**Background**

A health network moves medicines and laboratory samples between a city hospital and rural clinics in the Andes. The roads are slow, and no clinic has a runway. The network needs a VTOL fixed-wing delivery drone: it rises and lands vertically on a lawn, flies on its wing in between, and carries the parcel in a closed cargo box.

**Goals**

- Carry a 1.2 kg parcel measuring up to 250 x 200 x 90 mm.
- Fly at least 50 km on one charge with that parcel, cruising at 70 km/h or more.
- Hover at sites up to 2,600 m above sea level. The rotors must be able to lift 1.4 times the take-off weight there within the motors' continuous rating.
- Let clinic staff take the parcel out without tools.
- Let a person at the stopped aircraft lock out every motor by hand, independently of the autopilot, before reaching for the parcel.

**Constraints**

- Take-off mass at most 16 kg, since two people carry and rig it.
- Span at most 2.8 m. For transport in a pickup it must come apart without tools, with no piece longer than 1.6 m.
- It must bear 3 g in gusts and on landing.
- It flies in light rain and lands on wet grass. Water that gets in must be able to get out.
- Twenty aircraft a year.
- The maker is a small drone workshop. It has no composite lay-up, and at this volume it will not make moulds.

The designer's answer:

**Lifting at 2,600 m, then flying on a wing**

My estimate is 11.35 kg empty, so 12.55 kg with the parcel. Without lay-up the shells will be heavier than laminate, and a sum over the pieces suggests up to 14.6 kg at take-off. I size lift and structure for 14.6 kg, or 143 N.

There are three ways to combine hover and cruise. A tail-sitter tips parcel and batteries through 90 degrees and stands its whole wing up in the wind on landing. Tilting the lift rotors saves a motor, but a propeller suited to hover is wrong for cruise: 165 mm of pitch at 9,200 rpm advances only 25 m/s, which leaves hardly any thrust at 23 m/s. I choose four fixed lift rotors and a separate pusher. That costs dead weight in cruise but needs no tilting joint.

The rotors stand 840 mm apart fore and aft and 800 mm across, on two booms, so the wing passes between them. At 2,600 m a 432 mm propeller at 9,200 rpm gives about 0.074 x 0.947 x 153² x 0.432⁴ = 57 N. Four give 229 N, 1.6 times the weight. At about 0.026 N m per newton that needs 1.49 N m a motor, against 1.55 continuous. Hover takes 36 N and 0.93 N m. The sea-level peak is 1.85 N m, or 71 N; a clip on the shaft passes it to the lower of two 6 x 13 x 5 bearings. The propellers cannot grow much: they clear the pusher's disc by 31 mm, and 20 inch ones would touch it.

The pusher sits at the pod's blunt end, which leaves the nose for batteries and airspeed probe. Its 14 x 14 propeller must overcome about 16 N of drag at 23 m/s. That takes an estimated 0.74 N m at 2,600 m and 0.86 at sea level, against 0.9 rated and 1.5 peak. The 4% left at sea level rests on that estimate, so the motor's heat in cruise must be measured. A tail on the pod would stand in its way, so the booms carry the tail. An inverted V needs two servos where a tailplane with two fins needs three, and it closes the frame between the boom ends.

The wing spans 2.5 m and has 0.64 m². At 23 m/s and 2,600 m its lift coefficient is 0.76 at 12.55 kg and 0.89 at 14.6 kg. That is not far from the stall, so the outer panels have 4 degrees of washout and the tips stall last.

Each control surface has a servo that gives 0.4 N m continuously and 0.8 N m at its peak, with equal 22 mm levers at both ends of its pushrod. At 30 m/s, with a hinge coefficient of 0.5, an aileron needs 0.5 x 551 Pa x 0.0206 m² x 0.05 m = 0.28 N m.

**Tubes for the loads, printed skins for the air**

Moulded laminate is ruled out, and twenty a year will not carry injection moulds. The skins are therefore sintered PA12, 0.9 to 1.2 mm thick over most of the airframe, with ribs and bosses printed in. No shell is longer than 600 mm. Nylon this thin is not a spar, so bought carbon tubes carry the main loads.

Each boom is a 25 x 23 mm tube. At peak thrust the moment at the front spar is 71 N x 370 mm = 26 N m. At the 12 mm lead ports the section modulus falls to about 260 mm³, which gives 100 MPa before the stress raiser at the hole's edge. Slit aluminium collars clamp the motor plates to undrilled lengths of tube.

A 20 mm and a 14 mm spar cross the pod. A 3 g gust governs them: about 180 N of lift at 555 mm from the pod's side frame makes 100 N m. The main spar takes three quarters of that by stiffness, 75 N m over 270 mm³ = 280 MPa, against roughly 600 MPa for such tube. Each outer wing has a 16 mm spar, which sees 114 N x 347 mm at the outer support of its sleeve, over 166 mm³ = 240 MPa.

Most metal parts are 6061 aluminium, cut by laser, milled or turned; the wing locks have stainless pins and slides. Deck, side frames and battery tray are routed phenolic laminate.

**Power, leads and a motor lock-out**

Two six-cell 16 Ah packs in series give 44.4 V. Hover takes about 3.2 kW, which is 72 A; with one six-cell voltage it would be 144 A. All five motors at their peak draw 4 x 48 + 40 = 232 A, which the packs bear for ten seconds. The packs weigh 4.3 kg and lie stacked under the front hatch, where they balance the pusher and tail.

The lift controllers sit on aluminium plates in the wing's underside, and the pusher's controller has a finned sink in the pod's right flank. The lift motors' phases and the tail servo leads run inside the boom tubes through grommets. Positive and negative battery leads run as a pair, which keeps their field from the compass.

A latching button on the nose breaks the 5 V enable line to all five controllers, whatever the autopilot sends. It lies only about 100 mm inboard of the front right rotor's tip circle and 100 mm below it, so it is for locking out a stopped aircraft, not for stopping a running one. It must move to a place where no hand comes near a propeller. The tip of the nose would still be only about 200 mm from both front rotors' tip circles. A place 850 mm out on the wing is 400 mm from the nearest, but the wing is 27 mm thick there, and the button reaches 24 mm in before its lead can bend. A flatter switch, its seat beside the spar and two more poles in the wing plug have to be worked out.

**Coming apart on a clinic lawn**

Each outer wing slides 140 mm into a carbon sleeve, with a second pin against twist. A grooved pin snaps behind a sprung slide, and about 10 N on the slide's tail frees it. The tail pushes onto both booms and is held by two M30 collars turned by hand. Wing and tail leads mate blind as the pieces go together, so nobody can forget a plug.

The cargo box hangs on two aluminium rails and carries the four legs, so landing loads pass through a stiffened portal at each end of the box. Its rear door hinges along the bottom and is held by one thumb screw. One latch can let the far corner gape, so a closed beam runs along the door's top.

For assembly, deck and spars go into the fuselage first, then the pusher and the nose. The inner wings are bonded onto the spars, the booms are dressed with fairings and motors, and the leads are drawn before the bays are closed. Tail, box, batteries and propellers follow. The power board comes out through the battery bay, and screwed covers under the wing bare the boom ports.

**Against the brief**

- Payload and parcel: met for size. The clear space is 282 x 236 x 105 mm for a parcel of 250 x 200 x 90; the 1.2 kg is included in both take-off masses.
- Range of 50 km: to be tested. The packs hold 710 Wh. Less a fifth in reserve and two minutes of hover, 461 Wh remain; at about 630 W and 83 km/h that is 61 km.
- Cruise of 70 km/h: to be tested; designed for 83 km/h.
- Lift of 1.4 times the weight at 2,600 m: to be tested; 1.6 by calculation at nominal voltage, less as the packs run down.
- Parcel without tools: met for the door, by its thumb screw. But a 250 mm parcel drawn straight out enters the pusher's disc, which stands 215 mm behind the doorway and reaches down to 101 mm above the ground. The pusher needs a device that parks its blades level.
- Motor lock-out: not met until the button has moved, though it does cut out all five motors.
- Mass of 16 kg: to be tested on the scales; 12.55 kg estimated, 14.6 kg at the pessimistic end.
- Span: met, 2.5 m of 2.8.
- Taken apart without tools: met. The longest piece is the pod with its booms, 1.36 m of 1.6, including the probe.
- 3 g: to be tested. The spars have margin, but printed legs, seats and bonded joints are unproven. Landing adds 246 N at 12.55 kg and 286 N at 14.6 kg. I have set the fuselage load at 286 N, since the lighter case would fall 14% short.
- Rain: not met until the missing drains are added, then to be tested. Two hatches have foam seals, and the pod has drains from the front spar's frame forward. Its four bays behind that frame empty only over sills up to 8 mm high, and the pockets between the ribs under the cargo floor not at all; each needs a hole at its lowest point. The battery hatch only laps over its sill, with a gutter under its rear seam.
- Twenty a year without lay-up or moulds: met; shells are printed, tubes bought, plates and fittings cut or machined.

There are three more weak points, all open. The centre of gravity lies far back, near 36% of the mean chord. With the packs against the deck's end it would lie near 40%, and the stability margin would be only about 1.5% at top speed with the parcel at the rear. The packs therefore stand 30 mm ahead of the deck, which brings the centre of gravity forward by 30 x 4.3 / 14.6 = 8.8 mm, or 3.5% of the 256 mm chord. That makes the margin the usual 5% there, and an estimated 9.5 to 11.5% in cruise. Weighing must confirm the balance before the flight tests, which must set the aft limit. Climb on the wing at 2,600 m is slow, about 1.75 m/s at 14.6 kg; the network must say whether its routes allow that. And with four lift rotors, losing one in hover means losing the aircraft, so the lawn must be kept clear of people whenever the rotors turn, at take-off as well as on landing. If the network cannot promise this, each corner needs a second motor and propeller.

**Before release**

The model that follows still has the button on the nose's flank, and lacks the device that parks the pusher's blades and the missing drains in pod and cargo box. These three changes hold up the release.

design.py (build123d, millimetres) builds the pieces and their assembly, and ends with product, the parts list, where each made piece names the folder of its shop programs. Its other words: bodies: what moves as one, the first standing still; joins: how the copies of a body hold; joints: a tree, each at 0 in the pose drawn; stops: copies that meet at the end of a range; loops: pins that close a linkage; springs: their two ends; cables: drawn only; order: each copy with the way it comes from, and how far; show: about six seconds of the product at work; carries: the load of its use; yearly: how many are made in a year; spec: the ratings, loads, sizes and flows of such a product; drives: what moves each axis; tools: tool points with their payload; balances: it walks, flies, swims or balances. Part 1 of 4:

FILE: design.py
"""Twin-boom VTOL delivery drone: four lift rotors, a pusher, an inverted V-tail and a cargo box on four legs."""

import math
from bisect import bisect
from functools import cache

from build123d import *


# x forward, y left, z up; the origin is on the floor under the middle of the four rotors. The airframe's shells share this datum.
# They are sintered nylon on carbon tubes

CUT, FAR = Mode.SUBTRACT, 300
ALONG_X, ALONG_Y, DOWN = Rot(0, 90, 0), Rot(-90, 0, 0), Rot(180, 0, 0)  # where a place's z points
POD_SKIN, WING_SKIN, BOOM_SKIN, FAIRING_SKIN, RIB, NOSE_GUARD = 1, 0.9, 1.1, 0.9, 1.2, 1  # the guard thickens each leading edge
NOSE_SKIN, HOOD_SKIN = 1.2, 1.2  # the nose carries the packs, and the hood's rim presses its seal
BOND, SLIP, SEAM = 0.3, 0.3, 0.4  # play of a bonded seat, of a sliding one, and round a hatch
CLEAR = {2: 2.4, 2.2: 2.6, 3: 3.4, 4: 4.5}  # clearance holes
INSERT, INSERT_HOLE = {3: 5, 4: 8}, {3: 4, 4: 5.6}  # lengths and holes of the heat-set inserts
LEAD_IN = 0.5
SINK_HEAD = 2.24  # countersunk head over thread, ISO 10642

# ---- Fuselage. Rows: x, half width, bottom, top, height of the widest line, fullness above and below it
POD = [(-362, 35, 245, 313, 279, 2.2, 2.3), (-300, 56, 233, 332, 285, 2.2, 2.4), (-250, 71, 222, 345, 290, 2.2, 2.5),
       (-190, 86, 211, 357, 295, 2.2, 2.6), (-110, 99, 207, 368, 299, 2.2, 2.6), (0, 107, 206, 377, 301, 2.2, 2.6),
       (120, 110, 206, 383, 302, 2.2, 2.6), (230, 109, 206, 385, 302, 2.2, 2.6), (300, 103, 207, 381, 301, 2.2, 2.6),
       (360, 94, 210, 370, 299, 2.2, 2.6), (430, 77, 216, 351, 294, 2.1, 2.5), (480, 61, 226, 334, 287, 2, 2.3),
       (527, 39, 244, 310, 279, 2, 2.1), (555, 20, 258, 290, 274, 2, 2), (568, 6, 266, 278, 272, 2, 2)]
POD_END, POD_JOINT, POD_TIP = POD[0][0], 215, POD[-1][0]
FLANGE, FLANGE_W, LIP = 3, 6, 9  # the bonded joint behind the nose
FLOOR_Z, BEARERS_X, TRAY_BEARERS_X = 228, (-150, 24, 105), (258, 342)
SILL = Pos(POD_JOINT, 0, 350) * Rot(0, 6, 0)  # the plane that the battery hatch lies on
SILL_L, SILL_OPENING = 255, [(-15, 84), (110, 82), (170, 69), (224, 53)]
HATCH_FOOT = 3  # what lies under the head of a hatch screw
HATCH_LUG = 12  # holds the battery hatch's rear screw ahead of the gutter
NOSE_HATCH_FEET = [Pos(POD_JOINT + HATCH_LUG, 0, 376), SILL * Pos(SILL_L - 13, 0, 0)]
GUTTER_W, GUTTER_DEPTH, GUTTER_Y = 6.5, 3.5, 80  # under the battery hatch's rear seam; it ends outboard of packs, fuse and leads
BAY_DRAIN_D = 5  # one on each side of the nose joint, and one ahead of each bearer of the tray
BAY_DRAINS = [Pos(x, 0, FLOOR_Z) for x in (POD_JOINT - FLANGE - BAY_DRAIN_D, *(x + BAY_DRAIN_D for x in (POD_JOINT + LIP, *TRAY_BEARERS_X)))]
CENTRE_HATCH, CENTRE_HATCH_SIZE = Pos(-28, 0, 360), (128, 76, 12)  # length, width, corner
CENTRE_HATCH_FEET = [CENTRE_HATCH * Pos(x, y, 0) for x in (-26, 26) for y in (-31, 31)]
REAR_HATCH, REAR_HATCH_SIZE, REAR_HATCH_H, REAR_HATCH_RAKE = Pos(-161, 0, 343), (114, 60, 16), 28, 6
REAR_HATCH_FEET = [REAR_HATCH * Pos(x, 0, 0) for x in (-47, 47)]
WELLS = [(CENTRE_HATCH, CENTRE_HATCH_SIZE, CENTRE_HATCH_FEET), (REAR_HATCH, REAR_HATCH_SIZE, REAR_HATCH_FEET)]
SEAL_T, SEAL_GAP, SEAL_W, SEAL_LOBE, SEAL_STOP_D, COAMING_H = 2, 1.4, 3.6, 7, 6, 4  # a foam seal and a raised lip in each well
DRAINS = [(CENTRE_HATCH * Pos(-60, 33, 2.8) * Rot(0, 0, 138) * Rot(0, 101, 0), 52), (REAR_HATCH * Pos(-39, 29, 2.8) * Rot(0, 0, 90) * Rot(0, 102, 0), 40)]  # and lengths
DRAIN_D, TRAP_X, TRAP_Z, VENT_D, MEMBRANE_D = 3, 36, 10, 6, 12  # the water trap behind the hood's inlets
VENT = REAR_HATCH * Pos(TRAP_X, 0, 21) * Rot(0, -90, 0)
GNSS, GNSS_D, GNSS_H = Pos(-64, 0, 374), 44, 12
ANTENNA, ANTENNA_H = Pos(-24, 0, 377), 22
SINK = Pos(-211, -73, 264) * Rot(0, 0, -14) * Rot(105, 0, 0)  # the pusher controller's heat sink, right side only
SINK_L, SINK_W, SINK_BASE, SINK_H, FIN_L, FIN_T, FINS_Y = 76, 38, 2.5, 9, 58, 1.5, (5.25, 11.75, 18.25)
SINK_HOLES = [(x, y) for x in (-33.5, 33.5) for y in (-13, 13)]
BUTTON, BUTTON_D, BUTTON_THREAD, BUTTON_WALL = Pos(366, -90, 276) * Rot(0, 0, 11) * Rot(96, 0, 0), 25, 19, 3
SENSOR, SENSOR_L, SENSOR_W, SENSOR_H, SENSOR_PAD = Pos(388, 0, 211), 62, 44, 43, 9
SENSOR_FEET = [SENSOR * Pos(12, y, 0) for y in (-14, 14)]
LENS_X, LENS_D, SENSOR_WALL, SENSOR_CORNER = -9, 16, 1.6, 5
SENSOR_DRAINS_Y = (-14, 14)  # beside the lens, so that the airstream carries the drops past it
PITOT, PITOT_D, PITOT_OUT, PITOT_IN = Pos(POD_TIP, 0, 272) * ALONG_X, 6, 82, 34
AIRSPEED = Pos(458, 0, 247)

# ---- Inside the fuselage
DECK_X, DECK_W, DECK_T = (-159, 104), 96, 3
DECK_TOP = FLOOR_Z + DECK_T
DECK_HOLES = [(x, y) for x in BEARERS_X[:2] for y in (-20, 20)]
SIDE_Y, SIDE_T, SIDE_TABS_X, SIDE_TAB = 41.5, 2.5, (-65, 65), 24
BOARD_X, BOARD_L, BOARD_W, BOARD_T, BOARD_CORNER, BOARD_HOLE_D, STANDOFF = -27, 92, 72, 2, 3, 3.2, 8
BOARD_HOLES = [(x, y) for x in (-41, 41) for y in (-28, 28)]  # a driver reaches them through the centre hatch
BOARD = Pos(BOARD_X, 0, DECK_TOP + STANDOFF)
BOARD_PLUGS = {"battery": (38, 0), "front left": (18, 26), "rear left": (-4, 26), "front right": (18, -26), "rear right": (-4, -26), "pusher": (-26, -26),
               "autopilot": (-41, 0), "feed": (3, 15), "button": (-31, 24), "enable": (-41, 15)}
PACK_PADS_Y, PACK_PAD_HOLE = (7, -9), 5.5
AUTOPILOT_SIZE, AUTOPILOT_PITCH, AUTOPILOT_ROW_Y, AUTOPILOT_COLUMNS, DAMPER = (74, 44, 18), 8.5, 11, 8, (44, 30, 3)
SHELF, SHELF_L, SHELF_T, SHELF_WEB = Pos(REAR_HATCH.position.X, 0, 294), 50, 1.4, 12  # holds the autopilot up to the rear hatch
RADIO_X, RADIO_Y, RADIO_SIZE = 66, -21, (50, 32, 14)
REGULATOR, REGULATOR_SIZE, REGULATOR_SOCKETS_X = Pos(RADIO_X, 28.5, DECK_TOP), (50, 18, 14), (18, -8, -19)  # in, through and out
TRAY_X, TRAY_W, TRAY_T, TRAY_SHELF = (105, 362), 118, 3, ((236, 310), 68)  # the shelf is the fuse's
TRAY_TOP, TRAY_HOLES = FLOOR_Z + TRAY_T, [(x, side * y) for x, y in ((232, 53.5), (TRAY_BEARERS_X[1], 30)) for side in (-1, 1)]  # clear of packs and fuse
PACK_X, BATTERY_L, BATTERY_W, BATTERY_H = TRAY_X[0] + 30, 195, 91, 65  # the packs stand ahead of the deck, for balance
BATTERY_END, BATTERY_TOP, FINGER_L = PACK_X + BATTERY_L, TRAY_TOP + 2 * BATTERY_H, 24
STOP_X, STOP_T, STOP_W, STOP_REACH, STOP_Z = BATTERY_END + SLIP, 4, 34, 84, (312, 327, 337)  # its arms' root, underside and top
STRAPS_X, STRAP_W, STRAP_T = (238, 280), 20, 1.2
PLUGS_X, PLUG_Y, PLUG_SIZE = (348, 376), 55, (24, 13, 24)  # both on the left, so that plus and minus run as a pair
FUSE, FUSE_SIZE, FUSE_PITCH = Pos(271, 58, TRAY_TOP), (50, 18, 16), 30

# ---- Wing. Stations: y, x of the leading and trailing edge, z of the leading and trailing edge, thickness in % of the chord
WING = [(0, 206, -200, 343, 333, 8), (60, 203, -194, 346, 335, 9), (100, 190, -182, 349, 337, 10.3), (140, 175, -174, 350, 338, 11),
        (250, 151, -170, 351, 339, 11.6), (400, 130, -170, 352, 339, 12), (450, 125, -170, 353, 340, 12), (700, 100, -168, 358, 351, 11.5),
        (850, 71, -166, 361, 357, 11.3), (1030, 13, -163, 367, 367, 11), (1130, -36, -161, 372, 374, 10.5), (1200, -85, -160, 378, 380, 10),
        (1240, -124, -161, 382, 383, 10), (1250, -143, -163, 383, 383.5, 10)]  # 4 degrees of washout outside the booms, so the tips stall last
CAMBER, CAMBER_AT, TRAILING_EDGE = 0.035, 0.4, 1.0  # four-digit section
SLEEVE_Y, ROOT_Y, JOINT_Y, TIP_Y, HALF_SPAN = 75, 140, 450, 1030, WING[-1][0]
SPARS, SPAR_HALF = [(50, 358, 20), (-80, 350.5, 14)], 440  # x, z and diameter of the centre section's tubes
SPAR_WEB, DIHEDRAL = 2.5, 1.5  # the web joins a centre spar's seat to the skins
OUTER_SPAR, OUTER_SPAR_D, OUTER_SPAR_IN, OUTER_SPAR_OUT = Pos(-15, JOINT_Y, 357) * Rot(DIHEDRAL, 0, 0) * ALONG_Y, 16, 140, 500
DRAG_PIN, DRAG_PIN_D, DRAG_PIN_HALF = Pos(-108, JOINT_Y, 348.5) * Rot(DIHEDRAL, 0, 0) * ALONG_Y, 8, 24
DRAG_PIN_NOSE = [(1.5, -DRAG_PIN_HALF), (DRAG_PIN_D / 2, 6 - DRAG_PIN_HALF)]
SLEEVE_WALL, SLEEVE_PLAY = 1, 0.1  # spar and drag pin slide in bonded carbon sleeves
SLEEVES = [(OUTER_SPAR, OUTER_SPAR_D, OUTER_SPAR_IN), (DRAG_PIN, DRAG_PIN_D, DRAG_PIN_HALF)]
JOINERS_Y, JOINER_T, JOINER_X = (318, 428), 2, (-92, -48, -15, 18, 50, 66)  # two metal ribs tie the spar's sleeve to both centre spars
JOINER_WAYS, JOINER_WAY_H = [(17, 356.5, 26), (-49, 353.5, 34)], 11  # x, z and length of their cable ways
WING_PLUG, WING_PLUG_SIZE, PLUG_FLOAT = Pos(-48, JOINT_Y, 354.5) * Rot(DIHEDRAL, 0, 0) * ALONG_Y, (16, 8, 12), 0.6
ROOT_WINDOWS = [(105, 44), (-15, 92), (-112, 22)]  # x and length of the root rib's windows
OUTER_RIBS_Y, TIP_RIB_Y, TIP_SOLID_Y = (560, 800, 915), 1110, 1180
TIP_SPIGOT, SPIGOT_W, SPIGOT_H, SPIGOT_L = Pos(-55, TIP_Y, 373) * Rot(90, 0, 0), 44, 9, 12
ESC_PLATE, ESC_PLATE_SIZE = Pos(-15, 225, 339), (96, 84, 1.5)  # in the inner wing's underside
ESC_PLATE_HOLES, ESCS_X = [(x, y) for x in (-42, 42) for y in (-36, 36)], (22, -22)
ESC_SIZE, ESC_PITCH, ESC_SIGNAL_X = (54, 26, 13), 40, -12
WIRING, WIRING_SIZE, WIRING_T = Pos(-16, 361, 339.5), (108, 62, 4), 1.5  # a cover in wing and boom fairing bares the tube's ports
WIRING_HOLES = [(x, -10) for x in (-48, 48)]

# ---- Wing lock: a grooved pin snaps behind a sprung slide. Its x is up and its z outboard
LOCK = Pos(16, JOINT_Y, 358.5) * Rot(DIHEDRAL, 0, 0) * ALONG_Y * Rot(0, 0, -90)
LOCK_X, LOCK_W, LOCK_BACK, LOCK_FACE, LOCK_SCREWS_Y = (-17, 14), 34, -9, -1, (-12.5, 12.5)
SLIDE_W, SLIDE_X, SLIDE_T, SLIDE_HOLE, SLIDE_TAIL, SLIDE_TAIL_W, SLIDE_TRAVEL = 15, (-8.2, 5.2), 3, 7.2, -18.5, 6, 1.5
SLIDE_PLAY, LOCK_BORE = 0.6, 6.5  # the bore is wide, so that the pin takes no lift
PIN_D, PIN_GROOVE_D, PIN_TIP, PIN_ROOT = 6, 4, -16, 24
PIN_R, PIN_GROOVE = PIN_D / 2, (LOCK_BACK - 0.1, LOCK_BACK + SLIDE_T + 0.3)
PIN_NOSE = [(1, PIN_TIP), (PIN_R, PIN_GROOVE[0] - 1.2)]
PIN_BOND_GROOVES, PIN_BOND_W, PIN_BOND_R = (8, 16), 2, 2.5
SPRING_D, SPRING_WIRE, SPRING_FITTED, SPRING_FREE = 3, 0.5, 7, 8  # 5 N fitted, 9.5 N to let go

# ---- Booms. Rows as for the fuselage, about the boom's own middle plane
BOOM = [(-566, 14, 309, 337, 323, 2, 2), (-515, 15, 308, 338, 323, 2.1, 2.1), (-478, 20, 307, 342, 322, 2.5, 2.4),
        (-455, 27, 306, 346, 321, 3, 2.6), (-420, 30, 306, 347, 321, 3, 2.6), (-388, 27, 306, 346, 321, 3, 2.6),
        (-335, 22, 306, 344, 321, 2.5, 2.5), (-200, 22, 306, 345, 321, 2.4, 2.5), (0, 24, 306, 352, 321, 2.3, 2.5),
        (115, 24, 306, 358, 321, 2.2, 2.5), (165, 23, 306, 350, 321, 2.3, 2.5), (215, 22, 306, 342, 321, 2.4, 2.5),
        (335, 22, 306, 341, 320, 2.5, 2.5), (388, 27, 305, 343, 320, 3, 2.6), (420, 30, 305, 344, 319, 3, 2.6),
        (455, 27, 305, 343, 319, 3, 2.6), (474, 19, 308, 334, 318, 2.4, 2.3), (487, 11, 310, 326, 317, 2, 2), (495, 3.5, 313, 320, 316.5, 2, 2)]
ROTOR_X, BOOM_Y, BOOM_Z, BOOM_JOINTS = 420, 400, 323, (-200, 215)
BOOM_AXIS = Pos(0, BOOM_Y, BOOM_Z) * ALONG_X
TUBE_D, TUBE_BORE, TUBE_X = 25, 23, (-700, 467)
TUBE_PORTS_X, MOTOR_PORT_D = (18, -37, -59), 11  # round ports for the leads of front motor, rear motor and tail, and one between each pair of clamps
BOOM_PIN, BOOM_PIN_D, BOOM_PIN_L = Pos(-12, BOOM_Y, 306.2), 3, 6  # sets the tube's place and turn
BOOM_PEGS = [Pos(x, y, BOOM_Z) * Rot(0, math.copysign(90, x), 0) for x in BOOM_JOINTS for y in (-16.5, 16.5)]  # clock the fairings
BOOM_PEG_D, BOOM_PEG_L, BOOM_PEG_FLOAT = 4, 4, 0.4  # the tube centres a fairing, so its pegs lie in radial slots
CLAMP_X, CLAMP_Y, CLAMP_W, CLAMP_L, CLAMP_TOP, CLAMP_BOTTOM, CLAMP_EAR, CLAMP_SLIT = 33, 16, 40, 8, 14, 14.5, 8, 2.5
CLAMP_BORE = TUBE_D + 0.05
CLAMP_HOLES = [(x, y) for x in (-CLAMP_X, CLAMP_X) for y in (-CLAMP_Y, CLAMP_Y)]
PLATE_L, PLATE_W, PLATE_T, PLATE_R = 78, 42, 3, 5
GROMMET_HOLE, GROMMET_BORE, GROMMET_D, GROMMET_LIP, LEAD_R = 12, 8, 16, 1.5, 17  # the phases leave each motor at this radius
MOTOR_Z = BOOM_Z + CLAMP_TOP + PLATE_T

# ---- Drives. Motors: bell diameter, height, stator diameter, stack, base thickness, screw circle, screw, shaft
LIFT_MOTOR, PUSH_MOTOR = (59, 33, 52, 20, 5.5, 25, 3, 6), (50, 42, 41, 22, 5.5, 30, 3, 6)
BEARING_D, BEARING_W = 13, 5  # 686ZZ, 6 x 13 x 5
LIFT_PROP, PUSH_PROP = (432, 165, 38, 24, 7), (356, 356, 30, 26, 12)  # diameter, pitch, widest chord, hub diameter and height
PROP_SCREWS_X, PROP_PLATE_D, PROP_PLATE_T = (-7.5, 7.5), 24, 1.5
ROTORS = [("front left", 1, 1, 100, -1), ("rear left", -1, 1, 10, 1), ("front right", 1, -1, -12, 1), ("rear right", -1, -1, -50, -1)]  # sides, blade angle, sense
FIREWALL, FIREWALL_D, FIREWALL_T, FIREWALL_CIRCLE = Pos(POD_END, 0, 279) * Rot(0, -90, 0), 68, 3, 58
PUSHER_ANGLE, STUD_L, SPINNER_D, SPINNER_L, SPINNER_LAND, SPINNER_THREAD, SPINNER_BAR_Z = 120, 21, 24, 22, 6, 11, 17.5
SPINNER_RECESS_D, SPINNER_RECESS = 21, 2  # over the heads of the propeller's screws
SPINNER_BAR_D, SPINNER_SPOT_D, SPINNER_SPOT_X = 2.5, 4, 4.5  # the cross hole runs between two spot faces

# ---- Tail. Its origin is on the leading edge, at the left corner of the flat top
TAIL_LE, TAIL_CHORD, TAIL_THICK, TAIL_Z, TAIL_SLOPE, ELBOW_R = -771, 182, 10, 647, 47, 16
TAIL_SECTION = (0, 0, -TAIL_CHORD, 0, 0, TAIL_THICK)
TAIL_SPAN = (TAIL_Z - BOOM_Z) / math.sin(math.radians(TAIL_SLOPE))
TAIL_CORNER = BOOM_Y - TAIL_SPAN * math.cos(math.radians(TAIL_SLOPE))
ELBOW = ELBOW_R * math.tan(math.radians(TAIL_SLOPE / 2))
TAIL_PANEL = Pos(TAIL_LE, TAIL_CORNER, TAIL_Z) * Rot(-TAIL_SLOPE, 0, 0)
TAIL_POD, TAIL_POD_SKIN = [(11, 14), (-100, 14), (-150, 12), (-176, 8), (-186, 0)], 1.8  # x, radius
TAIL_SPAR_X, TAIL_SPAR_D, TAIL_SPAR_L, TAIL_SPIGOT_X, TAIL_RIBS_Y = -28, 8, 418, -66, (125, 225, 345)
TAIL_SPIGOT = Pos(TAIL_SPIGOT_X, ELBOW, 0) * ALONG_Y
TAIL_SPAR_VENT_D, TAIL_SPAR_WINDOWS_Y = 6.5, (70, 150, 200, 260, 320, 385)  # the powder's ways out of the spar's seat
STUB_X = (-850, -718)  # the tail's own length of boom tube
COLLAR_D, COLLAR_L, COLLAR_THREAD, COLLAR_PITCH, COLLAR_NUT, COLLAR_TAPER = 34, 37, 30, 1, 19, 6
FERRULE_PLUG, FERRULE_NOSE, FERRULE_BORE, FERRULE_FLANGE_D, FERRULE_FLANGE, PILOT_D, PILOT_L = 20, 14, 14, 28, 4, 18, 11
TAIL_JOINT = Pos(TUBE_X[0] - FERRULE_NOSE, BOOM_Y, BOOM_Z) * ALONG_X  # where the two ferrules meet
# The tail joint. Profiles are (radius, z), with z forward from where the ferrules meet
PLUG_R, BORE_R, SOCKET_SEAT = TUBE_BORE / 2 - 0.05, FERRULE_BORE / 2, PILOT_L + 3
TAIL_PLUG_L, TAIL_PLUG_FLANGE, TAIL_PLUG_NOSE, TAIL_PLUG_KEY = 13, (16, 1.2), (8, 6.5), 1.5  # plug and socket alike; diameter and length of flange and nose
BOOM_FERRULE_END, TAIL_FERRULE_END = FERRULE_NOSE + FERRULE_PLUG, -FERRULE_FLANGE - FERRULE_PLUG
BOOM_FERRULE_OUT = [(COLLAR_THREAD / 2 - 0.8, 0), (COLLAR_THREAD / 2, 0.8), (COLLAR_THREAD / 2, FERRULE_NOSE - 0.8), (COLLAR_THREAD / 2 - 0.8, FERRULE_NOSE),
                    (PLUG_R, FERRULE_NOSE), (PLUG_R, BOOM_FERRULE_END - 0.6), (PLUG_R - 0.6, BOOM_FERRULE_END)]
BOOM_FERRULE_IN = [(PILOT_D / 2 + 0.8, 0), (PILOT_D / 2, 0.8), (PILOT_D / 2, SOCKET_SEAT), (BORE_R, SOCKET_SEAT), (BORE_R, BOOM_FERRULE_END)]
TAIL_FERRULE_OUT = [(PLUG_R - 0.6, TAIL_FERRULE_END), (PLUG_R, TAIL_FERRULE_END + 0.6), (PLUG_R, -FERRULE_FLANGE), (FERRULE_FLANGE_D / 2, -FERRULE_FLANGE),
                    (FERRULE_FLANGE_D / 2, 0), (PILOT_D / 2 - 0.04, 0), (PILOT_D / 2 - 0.04, PILOT_L - 0.8), (PILOT_D / 2 - 0.84, PILOT_L)]
COLLAR_ENDS = (COLLAR_NUT - FERRULE_FLANGE - COLLAR_L, COLLAR_NUT - FERRULE_FLANGE)
COLLAR_OUT = [(COLLAR_D / 2 - 3, COLLAR_ENDS[0]), (COLLAR_D / 2, COLLAR_ENDS[0] + COLLAR_TAPER), (COLLAR_D / 2, COLLAR_ENDS[1] - 3), (COLLAR_D / 2 - 1, COLLAR_ENDS[1])]
COLLAR_BORE_R = TUBE_D / 2 + 0.2
RING_CORD, RING_Z, RING_GROOVE_R, RING_GROOVE_W = 2, -12, TUBE_D / 2 + 1.65, 2.65  # its drag keeps the collar from shaking loose

# ---- Control surfaces: hinge (y runs outboard), length, and at each end nose radius, chord and drop of the trailing edge
AILERON_HINGE, AILERON_L, AILERON_ENDS = Pos(-116, 600, 353.3) * Rot(2.3, 0, 0), 412, [(7, 53, 7), (5.8, 47, 4)]
RUDDER_HINGE, RUDDER_L, RUDDER_ENDS = Pos(-135, 27, 0), 381, [(5.2, 47, 0), (5.2, 47, 0)]
AILERON_LINK, RUDDER_LINK = Pos(0, 125, 0), Pos(0, 267, 0) * Rot(0, 1, 0)  # the pushrods' planes, on the hinges
AILERON_RANGE, RUDDER_RANGE = [-28, 22], [-20, 28]
HINGE_D, HINGE_PAST, LUG_W, LUG_D, LUGS_AT, END_GAP, COVE_GAP = 2, 12, 6, 6.4, (0.2, 0.5, 0.8), 1, 0.7
LINK_L, LINK_R, ARM_T, HORN_T, BALL_D, BALL_Y, BALL_L, SOCKET_L, ROD_L = 68, 22, 2.5, 2, 4.8, 3.2, 5.5, 17, 50
SERVO_X, SERVO_Y, SERVO_T, SERVO_LUGS = (-23, 7), (-40, -5), 10, [(-27, -13), (11, -13)]  # about its output
SERVO_SOCKET, SERVO_WEB = Pos(-8, SERVO_Y[0], 0) * Rot(90, 0, 0) * Rot(0, 0, 90), 1.6
SERVO, HORN = Pos(LINK_L, 0, 0), Pos(0, -HORN_T / 2, 0) * Rot(90, 0, 0)
COVER, COVER_SIZE, COVER_HOLES = Pos(60, -16, -7), (58, 68, 1), [(x, y) for x in (-22, 22) for y in (-29, 29)]

# ---- Cargo box
BOX_X, BOX_W, BOX_Z, BOX_R, BOX_WALL = (-194, 124), 264, (57, 202), 6, 1
BOX_H, BOX_MID = BOX_Z[1] - BOX_Z[0], sum(BOX_Z) / 2
FRAME_T, FRAME_W, FRAME_RING, FRAME_LOBE = 4, 11, 7.5, 24  # the dark seams: a narrow ring, which has its full width only round the pegs
PEG_D, PEG_FLOAT, PEGS = 4, 1, [(side * (BOX_W - FRAME_W) / 2, 0) for side in (-1, 1)]  # the right peg locates frames and nose in a hole, the left one clocks them in a slot
BOX_NOSE = [(0, BOX_H / 2), (32, 64), (62, 45), (85, 19), (92, -2), (84, -23), (62, -44), (32, -61), (0, -BOX_H / 2)]  # side profile
DOOR_X, DOOR_EDGE, DOOR_DEPTH, DOOR_OPEN = BOX_X[0] - FRAME_T - SEAM, 8, 26, 106  # open, its edge is just off the ground, which takes a hard push
DOOR_AXIS, KNUCKLE_D, KNUCKLES, DOOR_PIN_D = Pos(DOOR_X - 1, 0, BOX_Z[0] - 4) * ALONG_Y, 7, (60, 74), 3  # under its lower edge
DOOR_BEAM_H, DOOR_BEAM_HOLE_D, DOOR_BEAM_HOLES_Y = 45, 10, (-99, -33, 33, 99)  # a closed beam along its top keeps the door from twisting about its one latch
LATCH, HASP_T, LATCH_POCKET, LATCH_SCREW_L = Pos(-213, -BOX_W / 2 - SLIP, BOX_MID + 3) * Rot(90, 0, 0), 5, 4, 10
RAIL_X, RAIL_Y, RAIL_W, RAIL_T = (BOX_X[0] - FRAME_T, 140), 50, 15, 6
BEAM_W, BEAM_H, BEAM_WEB, ROOF_T, FLOOR_RIBS_X = 16, 18, 2.5, 4, (-150, -35, 80)  # a portal at each end leads the landing from rails to legs
BOX_BOLTS_X = (BOX_X[0] + BEAM_W / 2, BOX_X[1] - BEAM_W / 2)
RAIL_FEET = [Pos(x, y, BOX_Z[1] + RAIL_T) * DOWN for y in (RAIL_Y, -RAIL_Y) for x in BEARERS_X]
LEGS = [Pos(x, 116 * side, BOX_Z[0]) * Rot(0, 0, side * (90 - splay)) for x, splay in ((110, 20), (-179, -14)) for side in (1, -1)]
LEG_W, LEG_T, LEG_OUT, LEG_PAD, LEG_PAD_T, LEG_SCREWS_X, LEG_BOSS = 22, 12, 46, (-34, 7), 6, (-14, -27), 14
BOX_AXIS, BOX_SECTION = Pos(0, 0, BOX_MID) * ALONG_X * Rot(0, 0, 90), (BOX_W, BOX_H, BOX_R)
BOX_BOLTS = [Pos(x, y, BOX_Z[1] - ROOF_T) * DOWN for x in BOX_BOLTS_X for y in (RAIL_Y, -RAIL_Y)]
LEG_FEET = [leg * Pos(x, 0, LEG_PAD_T) * DOWN for leg in LEGS for x in LEG_SCREWS_X]
LEG_PAD_SIZE, LEG_PAD_AT = (LEG_PAD[1] - LEG_PAD[0], LEG_W, 2), Pos(sum(LEG_PAD) / 2, 0, 0)
BOX_SEAM_Z, BOX_SEAM_W, BOX_SEAM_DEPTH = (BOX_Z[0] + 7, BOX_Z[1] - 7), 1.5, 0.5  # along the lower and upper edge of each side
CARGO_FLOOR, CARGO_FLOOR_T, CARGO_STRAPS_X = Pos(sum(BOX_X) / 2, 0, BOX_Z[0] + LEG_BOSS), 1.5, (-58, 58)
LINER_T, LINER_L, CARGO_FLOOR_L, BULKHEAD_T = 6, 282, 290, 0.9
LINER_W, LINER_H = BOX_W - 2 * FRAME_W - 6, BOX_H - 2 * BEAM_H - 3


# ---------------------------------------------------------------- Flowing outlines

def blend(table, at):
    """The table's row at any place, on curves that pass through its rows and never overshoot them."""
    rates = [[(v - u) / (b[0] - a[0]) for u, v in zip(a, b)] for a, b in zip(table, table[1:])]
    slopes = [rates[0], *([2 * p * q / (p + q) if p * q > 0 else 0 for p, q in zip(a, b)] for a, b in zip(rates, rates[1:])), rates[-1]]
    k = min(max(bisect([row[0] for row in table], at) - 1, 0), len(table) - 2)
    h = table[k + 1][0] - table[k][0]
    t = (at - table[k][0]) / h
    return [(1 + 2 * t) * (1 - t) ** 2 * a + t * (1 - t) ** 2 * h * p + t * t * (3 - 2 * t) * b + t * t * (t - 1) * h * q
            for a, b, p, q in zip(table[k], table[k + 1], slopes[k], slopes[k + 1])]


def steps(first, last, count):
    return [first + (last - first) * k / (count - 1) for k in range(count)]


def oval(table, x, wall=0):
    """The section of fuselage or boom at x, a wall's thickness inside its skin."""
    row, ahead = blend(table, x), blend(table, x + 0.1)
    half, bottom, top = (row[i] + way * wall * math.hypot(1, (ahead[i] - row[i]) / 0.1) for i, way in ((1, -1), (2, 1), (3, -1)))
    mid, edges = row[4], []
    for high, full in ((top - mid, row[5]), (bottom - mid, row[6])):
        turns = [(math.cos(a), math.sin(a)) for a in steps(0, math.pi, 11)]
        points = [Vector(x, half * c / (r := (abs(c) ** full + abs(s) ** full) ** (1 / full)), mid + high * s / r) for c, s in turns]
        edges.append(Edge.make_spline(points, [Vector(0, 0, way * high * math.pi / 10) for way in (1, -1)], parameters=list(range(11)), scale=False))
    return Wire(edges)


def streamline(table, first, last, count, wall=0):
    return Solid.make_loft([oval(table, x, wall) for x in steps(first, last, count)])


def foil(station, u, camber=CAMBER):
    """x, height of the mean line and half thickness at the share u of the chord."""
    _, nose, tail, nose_z, tail_z, thick = station
    chord = nose - tail
    rise = camber * (1 - ((u - CAMBER_AT) / (CAMBER_AT if u < CAMBER_AT else 1 - CAMBER_AT)) ** 2)
    half = thick / 20 * (0.2969 * math.sqrt(u) - 0.126 * u - 0.3516 * u ** 2 + 0.2843 * u ** 3 - 0.1036 * u ** 4)
    return nose - u * chord, nose_z + u * (tail_z - nose_z) + chord * rise, chord * half + u * TRAILING_EDGE / 2


def aerofoil(station, y, wall=0, camber=CAMBER):
    """The section of wing or tail at y; with a wall, the room inside it, which stops short of the trailing edge."""
    def spot(s):
        x, mean, half = foil(station, s * s, camber)
        return Vector(x - bool(wall) * NOSE_GUARD * (1 - s * s) ** 8, y, mean + math.copysign(half, s))
    last = 1 - wall * 125 / (station[1] - station[2]) / station[5]
    points = []
    for s in steps(-1, 1, 25):
        s = math.copysign(abs(s) ** 1.15, s) * math.sqrt(last)
        along = (spot(s + 0.001) - spot(s - 0.001)).normalized()
        points.append(spot(s) + Vector(-along.Z, 0, along.X) * wall)
    return Wire([Edge.make_spline(points, parameters=list(range(25))), Edge.make_line(points[-1], points[0])])


def wing_loft(stations, wall=0):
    return Solid.make_loft([aerofoil(blend(WING, abs(y)), y, wall) for y in stations])


def wing_at(x, y):
    """Height of the wing's mean line and its half thickness there."""
    station = blend(WING, abs(y))
    return foil(station, (station[1] - x) / (station[1] - station[2]))[1:]


def grown(points, wall):
    """An open profile moved a wall's thickness to its right."""
    ways = [(Vector(points[min(k + 1, len(points) - 1)]) - Vector(points[max(k - 1, 0)])).normalized() for k in range(len(points))]
    return [(x + wall * way.Y, y - wall * way.X) for (x, y), way in zip(points, ways)]


# ---------------------------------------------------------------- Features and places

def block(xs, ys, zs, at=Location(), mode=Mode.ADD):
    with Locations(at * Pos(sum(xs) / 2, sum(ys) / 2, sum(zs) / 2)):
        Box(*(abs(b - a) for a, b in (xs, ys, zs)), mode=mode)


def posts(places, d, z0, z1, mode=Mode.ADD):
    """Round bosses, or holes, from z0 to z1 along each place's z."""
    with Locations(*[at * Pos(0, 0, (z0 + z1) / 2) for at in places]):
        Cylinder(d / 2, abs(z1 - z0), mode=mode)


def peg_slots(places, d, float_by, z0, z1, mode=Mode.ADD):
    """Slots d wide, in which a peg may lie float_by to either side along each place's x."""
    for at in places:
        with BuildSketch(Plane(at).offset(z0)) as outline:
            SlotCenterToCenter(2 * float_by, d)
        extrude(outline.sketch, amount=z1 - z0, mode=mode)


def pad(at, size, z0, z1, grow=0, mode=Mode.ADD):
    """A rounded rectangle of (length, width, corner) from z0 to z1, grown all round."""
    with BuildSketch(Plane(at).offset(z0)) as outline:
        RectangleRounded(size[0] + 2 * grow, size[1] + 2 * grow, max(size[2] + grow, 0.5))
    extrude(outline.sketch, amount=z1 - z0, mode=mode)


def spigot(at, z0, z1, grow=0, mode=Mode.ADD):
    """The oval plug that locates a bonded panel."""
    with BuildSketch(Plane(at).offset(z0)) as outline:
        SlotOverall(SPIGOT_W + 2 * grow, SPIGOT_H + 2 * grow)
    extrude(outline.sketch, amount=z1 - z0, mode=mode)


def funnels(places, d, size=LEAD_IN, mode=Mode.ADD):
    """Lead-ins for holes whose mouths are at the places."""
    with Locations(*shifted(places, Pos(0, 0, (0.2 - size) / 2))):
        Cone(d / 2, d / 2 + size + 0.2, size + 0.2, mode=mode)


def insert_seats(places, d, mode=Mode.ADD):
    """Holes for heat-set inserts, with room under them for the screw's tip."""
    posts(places, INSERT_HOLE[d], -INSERT[d] - 1.5, 0, mode)


def screw_wells(places, mode=Mode.ADD):
    """Counterbored holes for a hatch's screws."""
    posts(places, CLEAR[3], -1, HATCH_FOOT, mode)
    posts(places, 6.6, HATCH_FOOT, 45, mode)


def well_outline(well, inset, lobe):
    """A hatch's well, drawn in by inset, less a lobe round each screw."""
    at, (length, width, corner), feet = well
    with BuildSketch() as outline:
        RectangleRounded(length - 2 * inset, width - 2 * inset, corner - inset)
        with Locations(*[at.inverse() * foot for foot in feet]):
            Circle(lobe, mode=CUT)
    return outline.sketch


def seal_room(well):
    """What a hatch gives up to its seal; a stop round each screw sets the squeeze."""
    at, size, feet = well
    with BuildPart() as room:
        pad(at, size, -3, SEAL_GAP, grow=1)
        posts(feet, SEAL_STOP_D, 0, SEAL_GAP, CUT)
    return room.part


def spots(at, points, z=0):
    return [at * Pos(x, y, z) for x, y in points]


def shifted(places, by):
    return [at * by for at in places]


def ring(d, count=4, start=45):
    return [(d / 2 * math.cos(a := math.radians(start + 360 * k / count)), d / 2 * math.sin(a)) for k in range(count)]


def across(place, even="y"):
    """The same place on the right side, for a piece that is symmetric along its own y or z."""
    origin, x, z = (Vector(v.X, -v.Y, v.Z) for v in (Plane(place).origin, Plane(place).x_dir, Plane(place).z_dir))
    return Location(Plane(origin, x, z if even == "y" else -z))


def both(places, even="y"):
    return [*places, *[across(at, even) for at in places]]


def right_hand(piece):
    with BuildPart() as right:
        mirror(piece, about=Plane.XZ)
    return right.part


def hollowed(skin, room, frame, cuts, pads=None):
    """A printed shell: the skin less its room, in which the frame stays standing; then pads outside, and the cuts."""
    with BuildPart() as void:
        add(room)
        add(frame, mode=CUT)
    with BuildPart() as shell:
        add(skin)
        add(void.part, mode=CUT)
        if pads:
            add(pads)
        add(cuts, mode=CUT)
    return shell.part


def wing_rib(y, thick, windows):
    """A rib across the wing's room, with oval windows (x, length) for cables and powder."""
    with BuildSketch(Plane.XZ.offset(-y - thick / 2)) as rib:
        with Locations((0, WING[-1][3])):
            Rectangle(2 * FAR, 2 * (WING[-1][3] - BOOM_Z - TUBE_D / 2 + 2))
        for x, length in windows:
            mean, half = wing_at(x, y)
            with Locations((x, mean)):
                SlotOverall(length, min(round(half * 1.05), length - 1), mode=CUT)
    extrude(rib.sketch, amount=thick)


# ---------------------------------------------------------------- Fuselage

@cache
def pod_body(wall=0):
    """The fuselage behind the nose with its blended wing roots, or the room inside them."""
    with BuildPart() as body:
        add(wing_loft(steps(-1.5 * ROOT_Y, 1.5 * ROOT_Y, 15), wall))
        block((-FAR, FAR), (-ROOT_Y - wall, ROOT_Y + wall), (0, 2 * FAR), mode=Mode.INTERSECT)
        add(streamline(POD, POD_END + 7 * bool(wall), POD_JOINT - FLANGE * bool(wall), 17, wall))
    return body.part


def pod_slice(x0, x1, inset, mode=Mode.ADD):
    """The section at the nose joint, drawn in by inset, from x0 to x1."""
    extrude(Pos(x0 - POD_JOINT, 0, 0) * Face(oval(POD, POD_JOINT, inset)), amount=x1 - x0, dir=(1, 0, 0), mode=mode)


def bearer(x):
    """A floor web with a drain hole."""
    block((x - 1, x + 1), (-FAR, FAR), (0, FLOOR_Z))
    posts([Pos(x, 0, FLOOR_Z - 11) * ALONG_X], 8, -2, 2, CUT)

def make_fuselage():
    deck_feet = spots(Pos(0, 0, FLOOR_Z), DECK_HOLES)
    with BuildPart() as shelf:
        block((-SHELF_L / 2, SHELF_L / 2), (-FAR, FAR), (-SHELF_WEB, 0), SHELF)
        block((RIB - SHELF_L / 2, SHELF_L / 2 - RIB), (-FAR, FAR), (-SHELF_WEB, -SHELF_T), SHELF, CUT)
        for side in (1, -1):  # windows for the leads
            pad(SHELF * Pos(0, side * 51, 0), (SHELF_L - 10, 48, 5), -2, 1, mode=CUT)
        posts([Pos(x, y, SHELF.position.Z) for x, y in DECK_HOLES[:2]], 8, -2, 1, CUT)  # the driver's way to the deck's screws
    with BuildPart() as frame:
        for x in BEARERS_X:  # ribs up the sides, above the bearers
            block((x - 0.8, x + 0.8), (-FAR, FAR), (FLOOR_Z, 332))
            extrude(Pos(-2, 0, 0) * Face(oval(POD, x, 9)), amount=4, dir=(1, 0, 0), mode=CUT)
            bearer(x)
        for x, z, _ in SPARS:  # frames that carry the spars down to the floor
            block((x - 1.5, x + 1.5), (-FAR, FAR), (0, z))
            extrude(Pos(-2, 0, 0) * Face(oval(POD, x, 9)), amount=4, dir=(1, 0, 0), mode=CUT)
            block((x - 2, x + 2), (-SLEEVE_Y, SLEEVE_Y), (FLOOR_Z, 2 * FAR), mode=CUT)
        block((DECK_X[1] - 8, DECK_X[1] + 10), (-DECK_W / 2, DECK_W / 2), (FLOOR_Z - 2, FLOOR_Z))  # ledge under deck and tray
        posts(deck_feet, 8, -30, 0)
        add(shelf.part)
        for side in (1, -1):
            wing_rib(side * ROOT_Y, 4, ROOT_WINDOWS)
            for x, z, d in SPARS:
                posts([Pos(x, 0, z) * ALONG_Y], d + 4.2, side * SLEEVE_Y, side * (ROOT_Y + 2))
                block((x - 1.5, x + 1.5), (side * SLEEVE_Y, side * (ROOT_Y + 2)), (z - 28, z + 28))
        for at, size, _ in WELLS:
            pad(at, size, -1.6, 45, grow=1.6)
        for at, length in DRAINS:
            posts(both([at]), DRAIN_D + 2 * RIB, 0, length)
        posts(CENTRE_HATCH_FEET + REAR_HATCH_FEET, 8.5, -7.5, 0)
        pad(SINK, (SINK_L, SINK_W, 2), -2, 20, grow=2)
        posts(spots(SINK, SINK_HOLES), 8, -7.5, 0)
    with BuildPart() as opening:
        pod_slice(POD_JOINT - 5, POD_JOINT + LIP + 1, FLANGE_W + 2)
        posts(NOSE_HATCH_FEET[:1], 9, -7.5, 10, CUT)
        block((-HATCH_LUG - 6, 0), (-4.5, 4.5), (-7.5, 10), NOSE_HATCH_FEET[0], CUT)
    with BuildPart() as gutter:
        floor, front = FLANGE_W + 2 - RIB, POD_JOINT + GUTTER_W
        pod_slice(POD_JOINT - 1, front, floor)
        pod_slice(front - RIB, front, floor - GUTTER_DEPTH)
        block((0, FAR), (-GUTTER_Y, GUTTER_Y), (SILL.position.Z, 2 * FAR), mode=Mode.INTERSECT)
    with BuildPart() as pads:
        pod_slice(POD_JOINT - 1, POD_JOINT + LIP, FLANGE_W + BOND)  # the lip that the nose is bonded on
        block((-20, 40), (-FAR, FAR), (-4, FAR), SILL, CUT)
        add(gutter.part)
        posts(NOSE_HATCH_FEET[:1], 8.6, -7.3, 0)
        block((-HATCH_LUG - 1, 0), (-4.3, 4.3), (-7.3, 0), NOSE_HATCH_FEET[0])
        posts(RAIL_FEET, 12, BOX_Z[1] + RAIL_T - FLOOR_Z + 3, 0)
    with BuildPart() as cuts:
        for well in WELLS:  # the seal's ledge, and the lip round the opening
            at, size, _ = well
            pad(at, size, 0, 46)
            extrude(at * well_outline(well, SEAL_W + 0.2, SEAL_LOBE + 0.2), amount=COAMING_H, mode=CUT)
            extrude(at * Pos(0, 0, -3) * well_outline(well, SEAL_W + 0.2 + RIB, SEAL_LOBE + 0.2 + RIB), amount=COAMING_H + 4)
        for at, length in DRAINS:
            posts(both([at]), DRAIN_D, -0.5, length)
        add(opening.part)
        pad(SINK, (SINK_L, SINK_W, 0.5), 0, 25, grow=SEAM)
        pad(SINK, (ESC_SIZE[0], ESC_SIZE[1], 1), -3, 1, grow=1.5)
        posts([FIREWALL], 48, -9, 1)
        posts([FIREWALL * Pos(0, -LEAD_R, 0)], GROMMET_D + 1, -9, 1)
        posts([Pos(sum(BEARERS_X[1:]) / 2 + 10, 0, BOX_Z[1])], 4, 0, 8)  # drain
        posts(BAY_DRAINS[:1], BAY_DRAIN_D, -30, 0)
        for x, z, d in SPARS:
            posts([Pos(x, 0, z) * ALONG_Y], d + BOND, -ROOT_Y - 3, ROOT_Y + 3)
        insert_seats(deck_feet + CENTRE_HATCH_FEET + REAR_HATCH_FEET + NOSE_HATCH_FEET[:1] + spots(SINK, SINK_HOLES), 3)
        insert_seats(spots(FIREWALL, ring(FIREWALL_CIRCLE)), 3)
        insert_seats(RAIL_FEET, 4)
        funnels(RAIL_FEET, INSERT_HOLE[4])
    return hollowed(pod_body(), pod_body(POD_SKIN), frame.part, cuts.part, pads.part)


@cache
def nose_body(wall=0):
    return streamline(POD, POD_JOINT - 1, POD_TIP - 22, 24, wall) if wall else streamline(POD, POD_JOINT, POD_TIP, 30)


def sill_opening(z0, z1, mode=Mode.ADD):
    with BuildSketch(Plane(SILL).offset(z0)) as outline:
        Polygon(*[(x, -y) for x, y in SILL_OPENING], *SILL_OPENING[::-1], align=None)
        fillet(outline.vertices().group_by(Axis.X)[-1], 8)
    extrude(outline.sketch, amount=z1 - z0, mode=mode)


def make_nose():
    tray_feet = spots(Pos(0, 0, FLOOR_Z), TRAY_HOLES)
    with BuildPart() as frame:
        block((POD_JOINT - 2, POD_JOINT + LIP - 1), (-FAR, FAR), (0, 2 * FAR))
        pod_slice(POD_JOINT - 3, POD_JOINT + LIP, FLANGE_W, CUT)
        block((-20, SILL_L + 1.5), (-FAR, FAR), (-1.6, FAR), SILL)
        posts(NOSE_HATCH_FEET[1:], 8.5, -7.5, 0)
        for x in TRAY_BEARERS_X:
            bearer(x)
        posts(tray_feet, 8, -30, 0)
        block((-18, 18), (-FAR, FAR), (-1.5, 0), AIRSPEED)
        posts([BUTTON], BUTTON_D + 6, -BUTTON_WALL, 10)
        pad(SENSOR, (SENSOR_L, SENSOR_W, 1), -NOSE_SKIN, NOSE_SKIN, grow=SEAM + NOSE_SKIN)  # the wall behind the sensor housing's recess
        for side in (1, -1):  # pockets for the battery stop's arms
            block((STOP_X - 3, STOP_X + STOP_T + 4), (side * (STOP_REACH - 6), side * FAR), (STOP_Z[1] - 2, 2 * FAR))
    with BuildPart() as pads:
        pad(SENSOR, (SENSOR_L, SENSOR_W, SENSOR_CORNER), 0, SENSOR_PAD)  # covers the housing's rim
    with BuildPart() as cuts:
        block((-20, SILL_L), (-FAR, FAR), (0, FAR), SILL)
        sill_opening(-2, 1)
        block((STOP_X - SLIP, STOP_X + STOP_T + SLIP), (-STOP_REACH - SLIP, STOP_REACH + SLIP), (STOP_Z[1], 2 * FAR))
        pad(SENSOR, (SENSOR_L, SENSOR_W, 1), -10, 0, grow=SEAM)
        pad(SENSOR * Pos(-11, 0, 0), (26, 26, 4), -1, SENSOR_PAD + 1)
        posts(SENSOR_FEET, CLEAR[3], -1, SENSOR_PAD + 1)
        posts([BUTTON], BUTTON_D + 1, 0, 12)
        posts([BUTTON], BUTTON_THREAD + SLIP, -BUTTON_WALL - 1, 1)
        posts([PITOT], PITOT_D + BOND, -30, 1)
        posts(BAY_DRAINS[1:], BAY_DRAIN_D, -30, 0)
        insert_seats(tray_feet + NOSE_HATCH_FEET[1:], 3)
    return hollowed(nose_body(), nose_body(NOSE_SKIN), frame.part, cuts.part, pads.part)


def make_battery_hatch():
    with BuildPart() as frame:
        block((-20, FAR), (-FAR, FAR), (-FAR, 1.4), SILL)
        sill_opening(-2, 2, CUT)
        block((POD_JOINT - 2, POD_JOINT + 2), (-FAR, FAR), (0, 2 * FAR))
        pod_slice(POD_JOINT - 3, POD_JOINT + 3, FLANGE_W, CUT)
        block((SILL_L - 1.8, 2 * FAR), (-FAR, FAR), (-FAR, FAR), SILL)
        posts(NOSE_HATCH_FEET, 9.6, 0, 40)
    with BuildPart() as cuts:
        block((-20, 2 * FAR), (-FAR, FAR), (-FAR, 0), SILL)
        block((0, POD_JOINT + SEAM), (-FAR, FAR), (0, 2 * FAR))
        block((SILL_L - SEAM, 2 * FAR), (-FAR, FAR), (-FAR, FAR), SILL)
        screw_wells(NOSE_HATCH_FEET)
    return hollowed(nose_body(), nose_body(POD_SKIN), frame.part, cuts.part)


def make_centre_hatch():
    with BuildPart() as room:
        pad(CENTRE_HATCH, CENTRE_HATCH_SIZE, -1, 40, grow=-SEAM - 1.5)
        posts(CENTRE_HATCH_FEET, 11, -2, 41, CUT)
        add(pod_body(POD_SKIN), mode=Mode.INTERSECT)
    with BuildPart() as hatch:
        pad(CENTRE_HATCH, CENTRE_HATCH_SIZE, 0, 40, grow=-SEAM)
        add(pod_body(), mode=Mode.INTERSECT)
        add(room.part, mode=CUT)
        add(seal_room(WELLS[0]), mode=CUT)
        posts([GNSS], GNSS_D - 4, -8, 0)
        posts([GNSS], GNSS_D - 7, -9, -1.5, CUT)
        posts([GNSS], GNSS_D + 1, 0, 10, CUT)
        posts([ANTENNA], 13, -5, 0)
        posts([GNSS, ANTENNA], 6.5, -9, 1, CUT)
        screw_wells(CENTRE_HATCH_FEET, CUT)
    return hatch.part


def make_rear_hatch():
    """A low hood over the autopilot. Its two inlets lead into a drained trap, which vents the bay through a membrane."""
    def hood(wall):
        with BuildPart() as solid:
            pad(REAR_HATCH, REAR_HATCH_SIZE, -wall, 2 * REAR_HATCH_H, grow=-SEAM - wall)
            split(bisect_by=Plane(REAR_HATCH * Pos(0, 0, REAR_HATCH_H - wall) * Rot(0, -REAR_HATCH_RAKE, 0)), keep=Keep.BOTTOM)
            fillet(solid.faces().sort_by(Axis.Z)[-1].edges(), 8 - wall)
        return solid.part
    with BuildPart() as frame:
        block((TRAP_X, FAR), (-FAR, FAR), (TRAP_Z, FAR), REAR_HATCH)
        block((TRAP_X + RIB, FAR), (-FAR, FAR), (TRAP_Z + RIB, FAR), REAR_HATCH, CUT)
        posts(REAR_HATCH_FEET, 9.6, -2, 45)
    with BuildPart() as cuts:
        add(seal_room(WELLS[1]))
        screw_wells(REAR_HATCH_FEET)
        posts([VENT], VENT_D, -2, 1)
        posts([REAR_HATCH * Pos(TRAP_X + 3.5, 0, TRAP_Z + RIB + DRAIN_D / 2 - 0.2) * ALONG_Y], DRAIN_D, -FAR, FAR)
        for y in (-13, 13):
            pad(REAR_HATCH * Pos(0, y, REAR_HATCH_H - 1) * ALONG_X, (5, 12, 2), 44, 60)
    return hollowed(hood(0), hood(HOOD_SKIN), frame.part, cuts.part)


def hatch_seal(well):
    at, size, feet = well
    with BuildPart() as seal:
        pad(Location(), size, 0, SEAL_T, grow=-0.2)
        extrude(well_outline(well, SEAL_W, SEAL_LOBE), amount=SEAL_T, mode=CUT)
        posts([at.inverse() * foot for foot in feet], SEAL_STOP_D + SEAM, 0, SEAL_T, CUT)
    return seal.part


def make_centre_seal():
    return hatch_seal(WELLS[0])


def make_rear_seal():
    return hatch_seal(WELLS[1])


def make_sensor_housing():
    def bulb(wall):
        half, low = SENSOR_L / 2 - wall, wall - SENSOR_H
        with BuildPart() as solid:
            with BuildSketch(Plane.XZ) as side:
                Polygon((-half, wall), (-half + 4, low), (half - 20, low), (half, low + 17), (half, wall), align=None)
                fillet(side.vertices().filter_by_position(Axis.Y, -FAR, -1), 8 - wall)
            extrude(amount=SENSOR_W / 2 - wall, both=True)
            flanks = solid.faces().filter_by(Axis.Y)
            fillet([e for f in flanks for e in f.edges() if e.center().Z < wall - 0.1], SENSOR_CORNER - wall)
        return solid.part
    feet = [SENSOR.inverse() * at for at in SENSOR_FEET]
    with BuildPart() as frame:
        posts(feet, 10, -SENSOR_H, 3)
    with BuildPart() as cuts:
        insert_seats(feet, 3)
        posts([Pos(LENS_X, 0, -SENSOR_H)], LENS_D + SLIP, -1, 3)
        posts([Pos(LENS_X, y, -SENSOR_H) for y in SENSOR_DRAINS_Y], DRAIN_D, -1, 3)
    return hollowed(bulb(0), bulb(SENSOR_WALL), frame.part, cuts.part)



def make_deck():
    with BuildPart() as deck:
        with BuildSketch():
            with Locations((sum(DECK_X) / 2, 0)):
                RectangleRounded(DECK_X[1] - DECK_X[0], DECK_W, 6)
            with Locations(*DECK_HOLES, *[(BOARD_X + x, y) for x, y in BOARD_HOLES]):
                Circle(CLEAR[3] / 2, mode=CUT)
            with Locations(*[(x, y) for x in SIDE_TABS_X for y in (-SIDE_Y, SIDE_Y)]):
                SlotOverall(SIDE_TAB + SIDE_T + 0.6, SIDE_T + BOND, mode=CUT)
            with Locations((BOARD_X, 0)):
                RectangleRounded(66, 56, 6, mode=CUT)
            with Locations((-112, 0)):
                RectangleRounded(56, 70, 6, mode=CUT)
            with Locations((RADIO_X, 7)):
                SlotOverall(50, 14, mode=CUT)
        extrude(amount=DECK_T)
        with Locations(*[Pos(BOARD_X + x, y, 0) * DOWN for x, y in BOARD_HOLES]):
            CounterSinkHole(CLEAR[3] / 2, 3 * SINK_HEAD / 2, counter_sink_angle=90)
    return deck.part


def make_side_frame():
    """Ties the spars to the deck; the packs stop against it, under its finger. Drawn flat: its y is the height above the floor."""
    (front_x, front_z, _), (rear_x, rear_z, _) = SPARS
    throat, top = (PACK_X, BATTERY_TOP + SLIP), front_z + 13.5
    with BuildPart() as frame:
        with BuildSketch() as outline:
            Polygon((rear_x - 14, DECK_TOP), (TRAY_X[0], DECK_TOP), (TRAY_X[0], TRAY_TOP + SLIP), (PACK_X, TRAY_TOP + SLIP), (PACK_X, top), (front_x - 12, top),
                    (front_x - 40, rear_z - 2), (rear_x + 30, rear_z - 2), (rear_x + 8, rear_z + 11), (rear_x - 14, rear_z + 11), align=None)
            fillet([v for v in outline.vertices() if v.Y > FAR and v.X < front_x], 6)
            with Locations(throat):  # the finger, with a lead-in
                Polygon((-1, 0), (FINGER_L - 8, 0), (FINGER_L, 3), (FINGER_L, top - throat[1]), (-1, top - throat[1]), align=None)
                with Locations((0, -1.4)):
                    Circle(1.4, mode=CUT)
            with Locations(*[(x, DECK_TOP) for x in SIDE_TABS_X]):
                Rectangle(SIDE_TAB, 2 * DECK_T - 0.6)
            with Locations(*[(x + side * (SIDE_TAB / 2 + 1.4), DECK_TOP) for x in SIDE_TABS_X for side in (-1, 1)]):
                Circle(1.4, mode=CUT)  # reliefs, so that the tabs seat
            for x, length in ((-66, 36), (0, 76), (72, 48)):
                with Locations((x, DECK_TOP + 56)):
                    RectangleRounded(length, 92, 8, mode=CUT)
            for x, z, d in SPARS:
                with Locations((x, z)):
                    Circle((d + BOND) / 2, mode=CUT)
        extrude(amount=SIDE_T / 2, both=True)
    return frame.part


def make_battery_tray():
    with BuildPart() as tray:
        with BuildSketch() as outline:
            with Locations((sum(TRAY_X) / 2, 0)):
                RectangleRounded(TRAY_X[1] - TRAY_X[0], TRAY_W, 8)
            (x0, x1), reach = TRAY_SHELF
            Polygon((x0 - 12, TRAY_W / 2), (x0 - 12, 0), (TRAY_X[1] - 8, 0), (TRAY_X[1] - 8, TRAY_W / 2), (TRAY_X[1] - 12, reach - 4), (x1, reach), (x0, reach), align=None)
            fillet([v for v in outline.vertices() if abs(v.X - x0 + 12) < 1], 8)
            with Locations((PLUGS_X[1] - 8, PLUG_Y - 4)):  # a tongue under the front plug
                RectangleRounded(42, 14, 3)
            with Locations((STOP_X + STOP_T / 2, 0)):
                SlotOverall(STOP_W + STOP_T + 4 * SLIP, STOP_T + 2 * SLIP, rotation=90, mode=CUT)
            with Locations(*[(x, side * (BATTERY_W + STRAP_T) / 2) for x in STRAPS_X for side in (-1, 1)]):
                SlotOverall(STRAP_W + 0.6, 4, mode=CUT)
            for x, length, ys in ((165, 96, (-34, 0, 34)), (276, 84, (-13, 13))):
                with Locations(*[(x, y) for y in ys]):
                    SlotOverall(length, 18, mode=CUT)
        extrude(amount=TRAY_T)
        with Locations(*[(x, y, TRAY_T) for x, y in TRAY_HOLES]):
            CounterSinkHole(CLEAR[3] / 2, 3 * SINK_HEAD / 2, counter_sink_angle=90)
    return tray.part


def make_battery_stop():
    """Drops in ahead of the packs: its foot into the tray, its arms into the sill, where the hatch keeps them. Its y is the height."""
    half, (root, under, top) = STOP_W / 2, STOP_Z
    flank = [(half - 2, FLOOR_Z - 3), (half, FLOOR_Z - 1), (half, root), (STOP_REACH - 8, under), (STOP_REACH, under), (STOP_REACH, top)]
    with BuildPart() as stop:
        with BuildSketch() as outline:
            Polygon(*flank, *[(-x, y) for x, y in flank[::-1]], align=None)
            fillet(outline.vertices().filter_by_position(Axis.Y, root - 1, root + 1), 8)
            fillet([v for v in outline.vertices() if abs(v.Y - under) < 0.1 and abs(v.X) < STOP_REACH - 1], 3)
        extrude(amount=STOP_T)
    return stop.part


def flat_piece(length, width, thick, corner, holes=(), d=0):
    with BuildPart() as plate:
        with BuildSketch():
            RectangleRounded(length, width, corner)
            if holes:
                with Locations(*holes):
                    Circle(d / 2, mode=CUT)
        extrude(amount=thick)
    return plate.part


def make_damper():
    return flat_piece(*DAMPER, 3)


def make_power_board():
    with BuildPart() as board:
        add(flat_piece(BOARD_L, BOARD_W, BOARD_T, BOARD_CORNER, BOARD_HOLES, BOARD_HOLE_D))
        posts([Pos(BOARD_PLUGS["battery"][0], y, 0) for y in PACK_PADS_Y], PACK_PAD_HOLE, 0, BOARD_T, CUT)
    return board.part


def make_heat_sink():
    with BuildPart() as sink:
        block((-SINK_L / 2, SINK_L / 2), (-SINK_W / 2, SINK_W / 2), (0, SINK_BASE))
        with BuildSketch(Plane.XY.offset(SINK_BASE)):
            with Locations(*[(0, side * y) for y in FINS_Y for side in (-1, 1)]):
                Rectangle(FIN_L, FIN_T)
        extrude(amount=SINK_H - SINK_BASE)
        with Locations(*[(x, y, SINK_BASE) for x, y in [*SINK_HOLES, (-ESC_PITCH / 2, 0), (ESC_PITCH / 2, 0)]]):
            Hole(CLEAR[3] / 2, SINK_BASE)
    return sink.part


def make_firewall():
    with BuildPart() as wall:
        with BuildSketch():
            Circle(FIREWALL_D / 2)
            Circle(6, mode=CUT)
            with Locations(*ring(FIREWALL_CIRCLE)):
                Circle(CLEAR[3] / 2, mode=CUT)
            with PolarLocations(LEAD_R, 3, 0, 270):  # the bay's air leaves here
                SlotOverall(11, 9, mode=CUT)
            with Locations((0, -LEAD_R)):
                Circle(GROMMET_HOLE / 2, mode=CUT)
        extrude(amount=FIREWALL_T)
        with Locations(*shifted(spots(Location(), ring(PUSH_MOTOR[5])), DOWN)):
            CounterSinkHole(CLEAR[3] / 2, 3 * SINK_HEAD / 2, counter_sink_angle=90)
    return wall.part


def make_spinner():
    """A cap nut over the two screws that drive the pusher, tightened by a bar through its cross hole."""
    with BuildPart() as spinner:
        with BuildSketch(Plane.XZ):
            with BuildLine():
                Polyline((2, SPINNER_L), (0, SPINNER_L), (0, 0), (SPINNER_D / 2, 0), (SPINNER_D / 2, SPINNER_LAND))
                RadiusArc((SPINNER_D / 2, SPINNER_LAND), (2, SPINNER_L), -SPINNER_D)
            make_face()
        revolve(axis=Axis.Z)
        posts([Location()], SPINNER_RECESS_D, 0, SPINNER_RECESS, CUT)
        posts([Location()], PUSH_MOTOR[7], 0, SPINNER_THREAD, CUT)
        posts([Location()], PUSH_MOTOR[7] - 1, 0, SPINNER_THREAD + 2.5, CUT)
        mouths = [Pos(0, 0, SPINNER_BAR_Z) * Rot(0, 90 * side, 0) for side in (1, -1)]
        posts(mouths, SPINNER_SPOT_D, SPINNER_SPOT_X, SPINNER_D, CUT)
        posts(mouths[:1], SPINNER_BAR_D, -SPINNER_D, SPINNER_D, CUT)
    return spinner.part
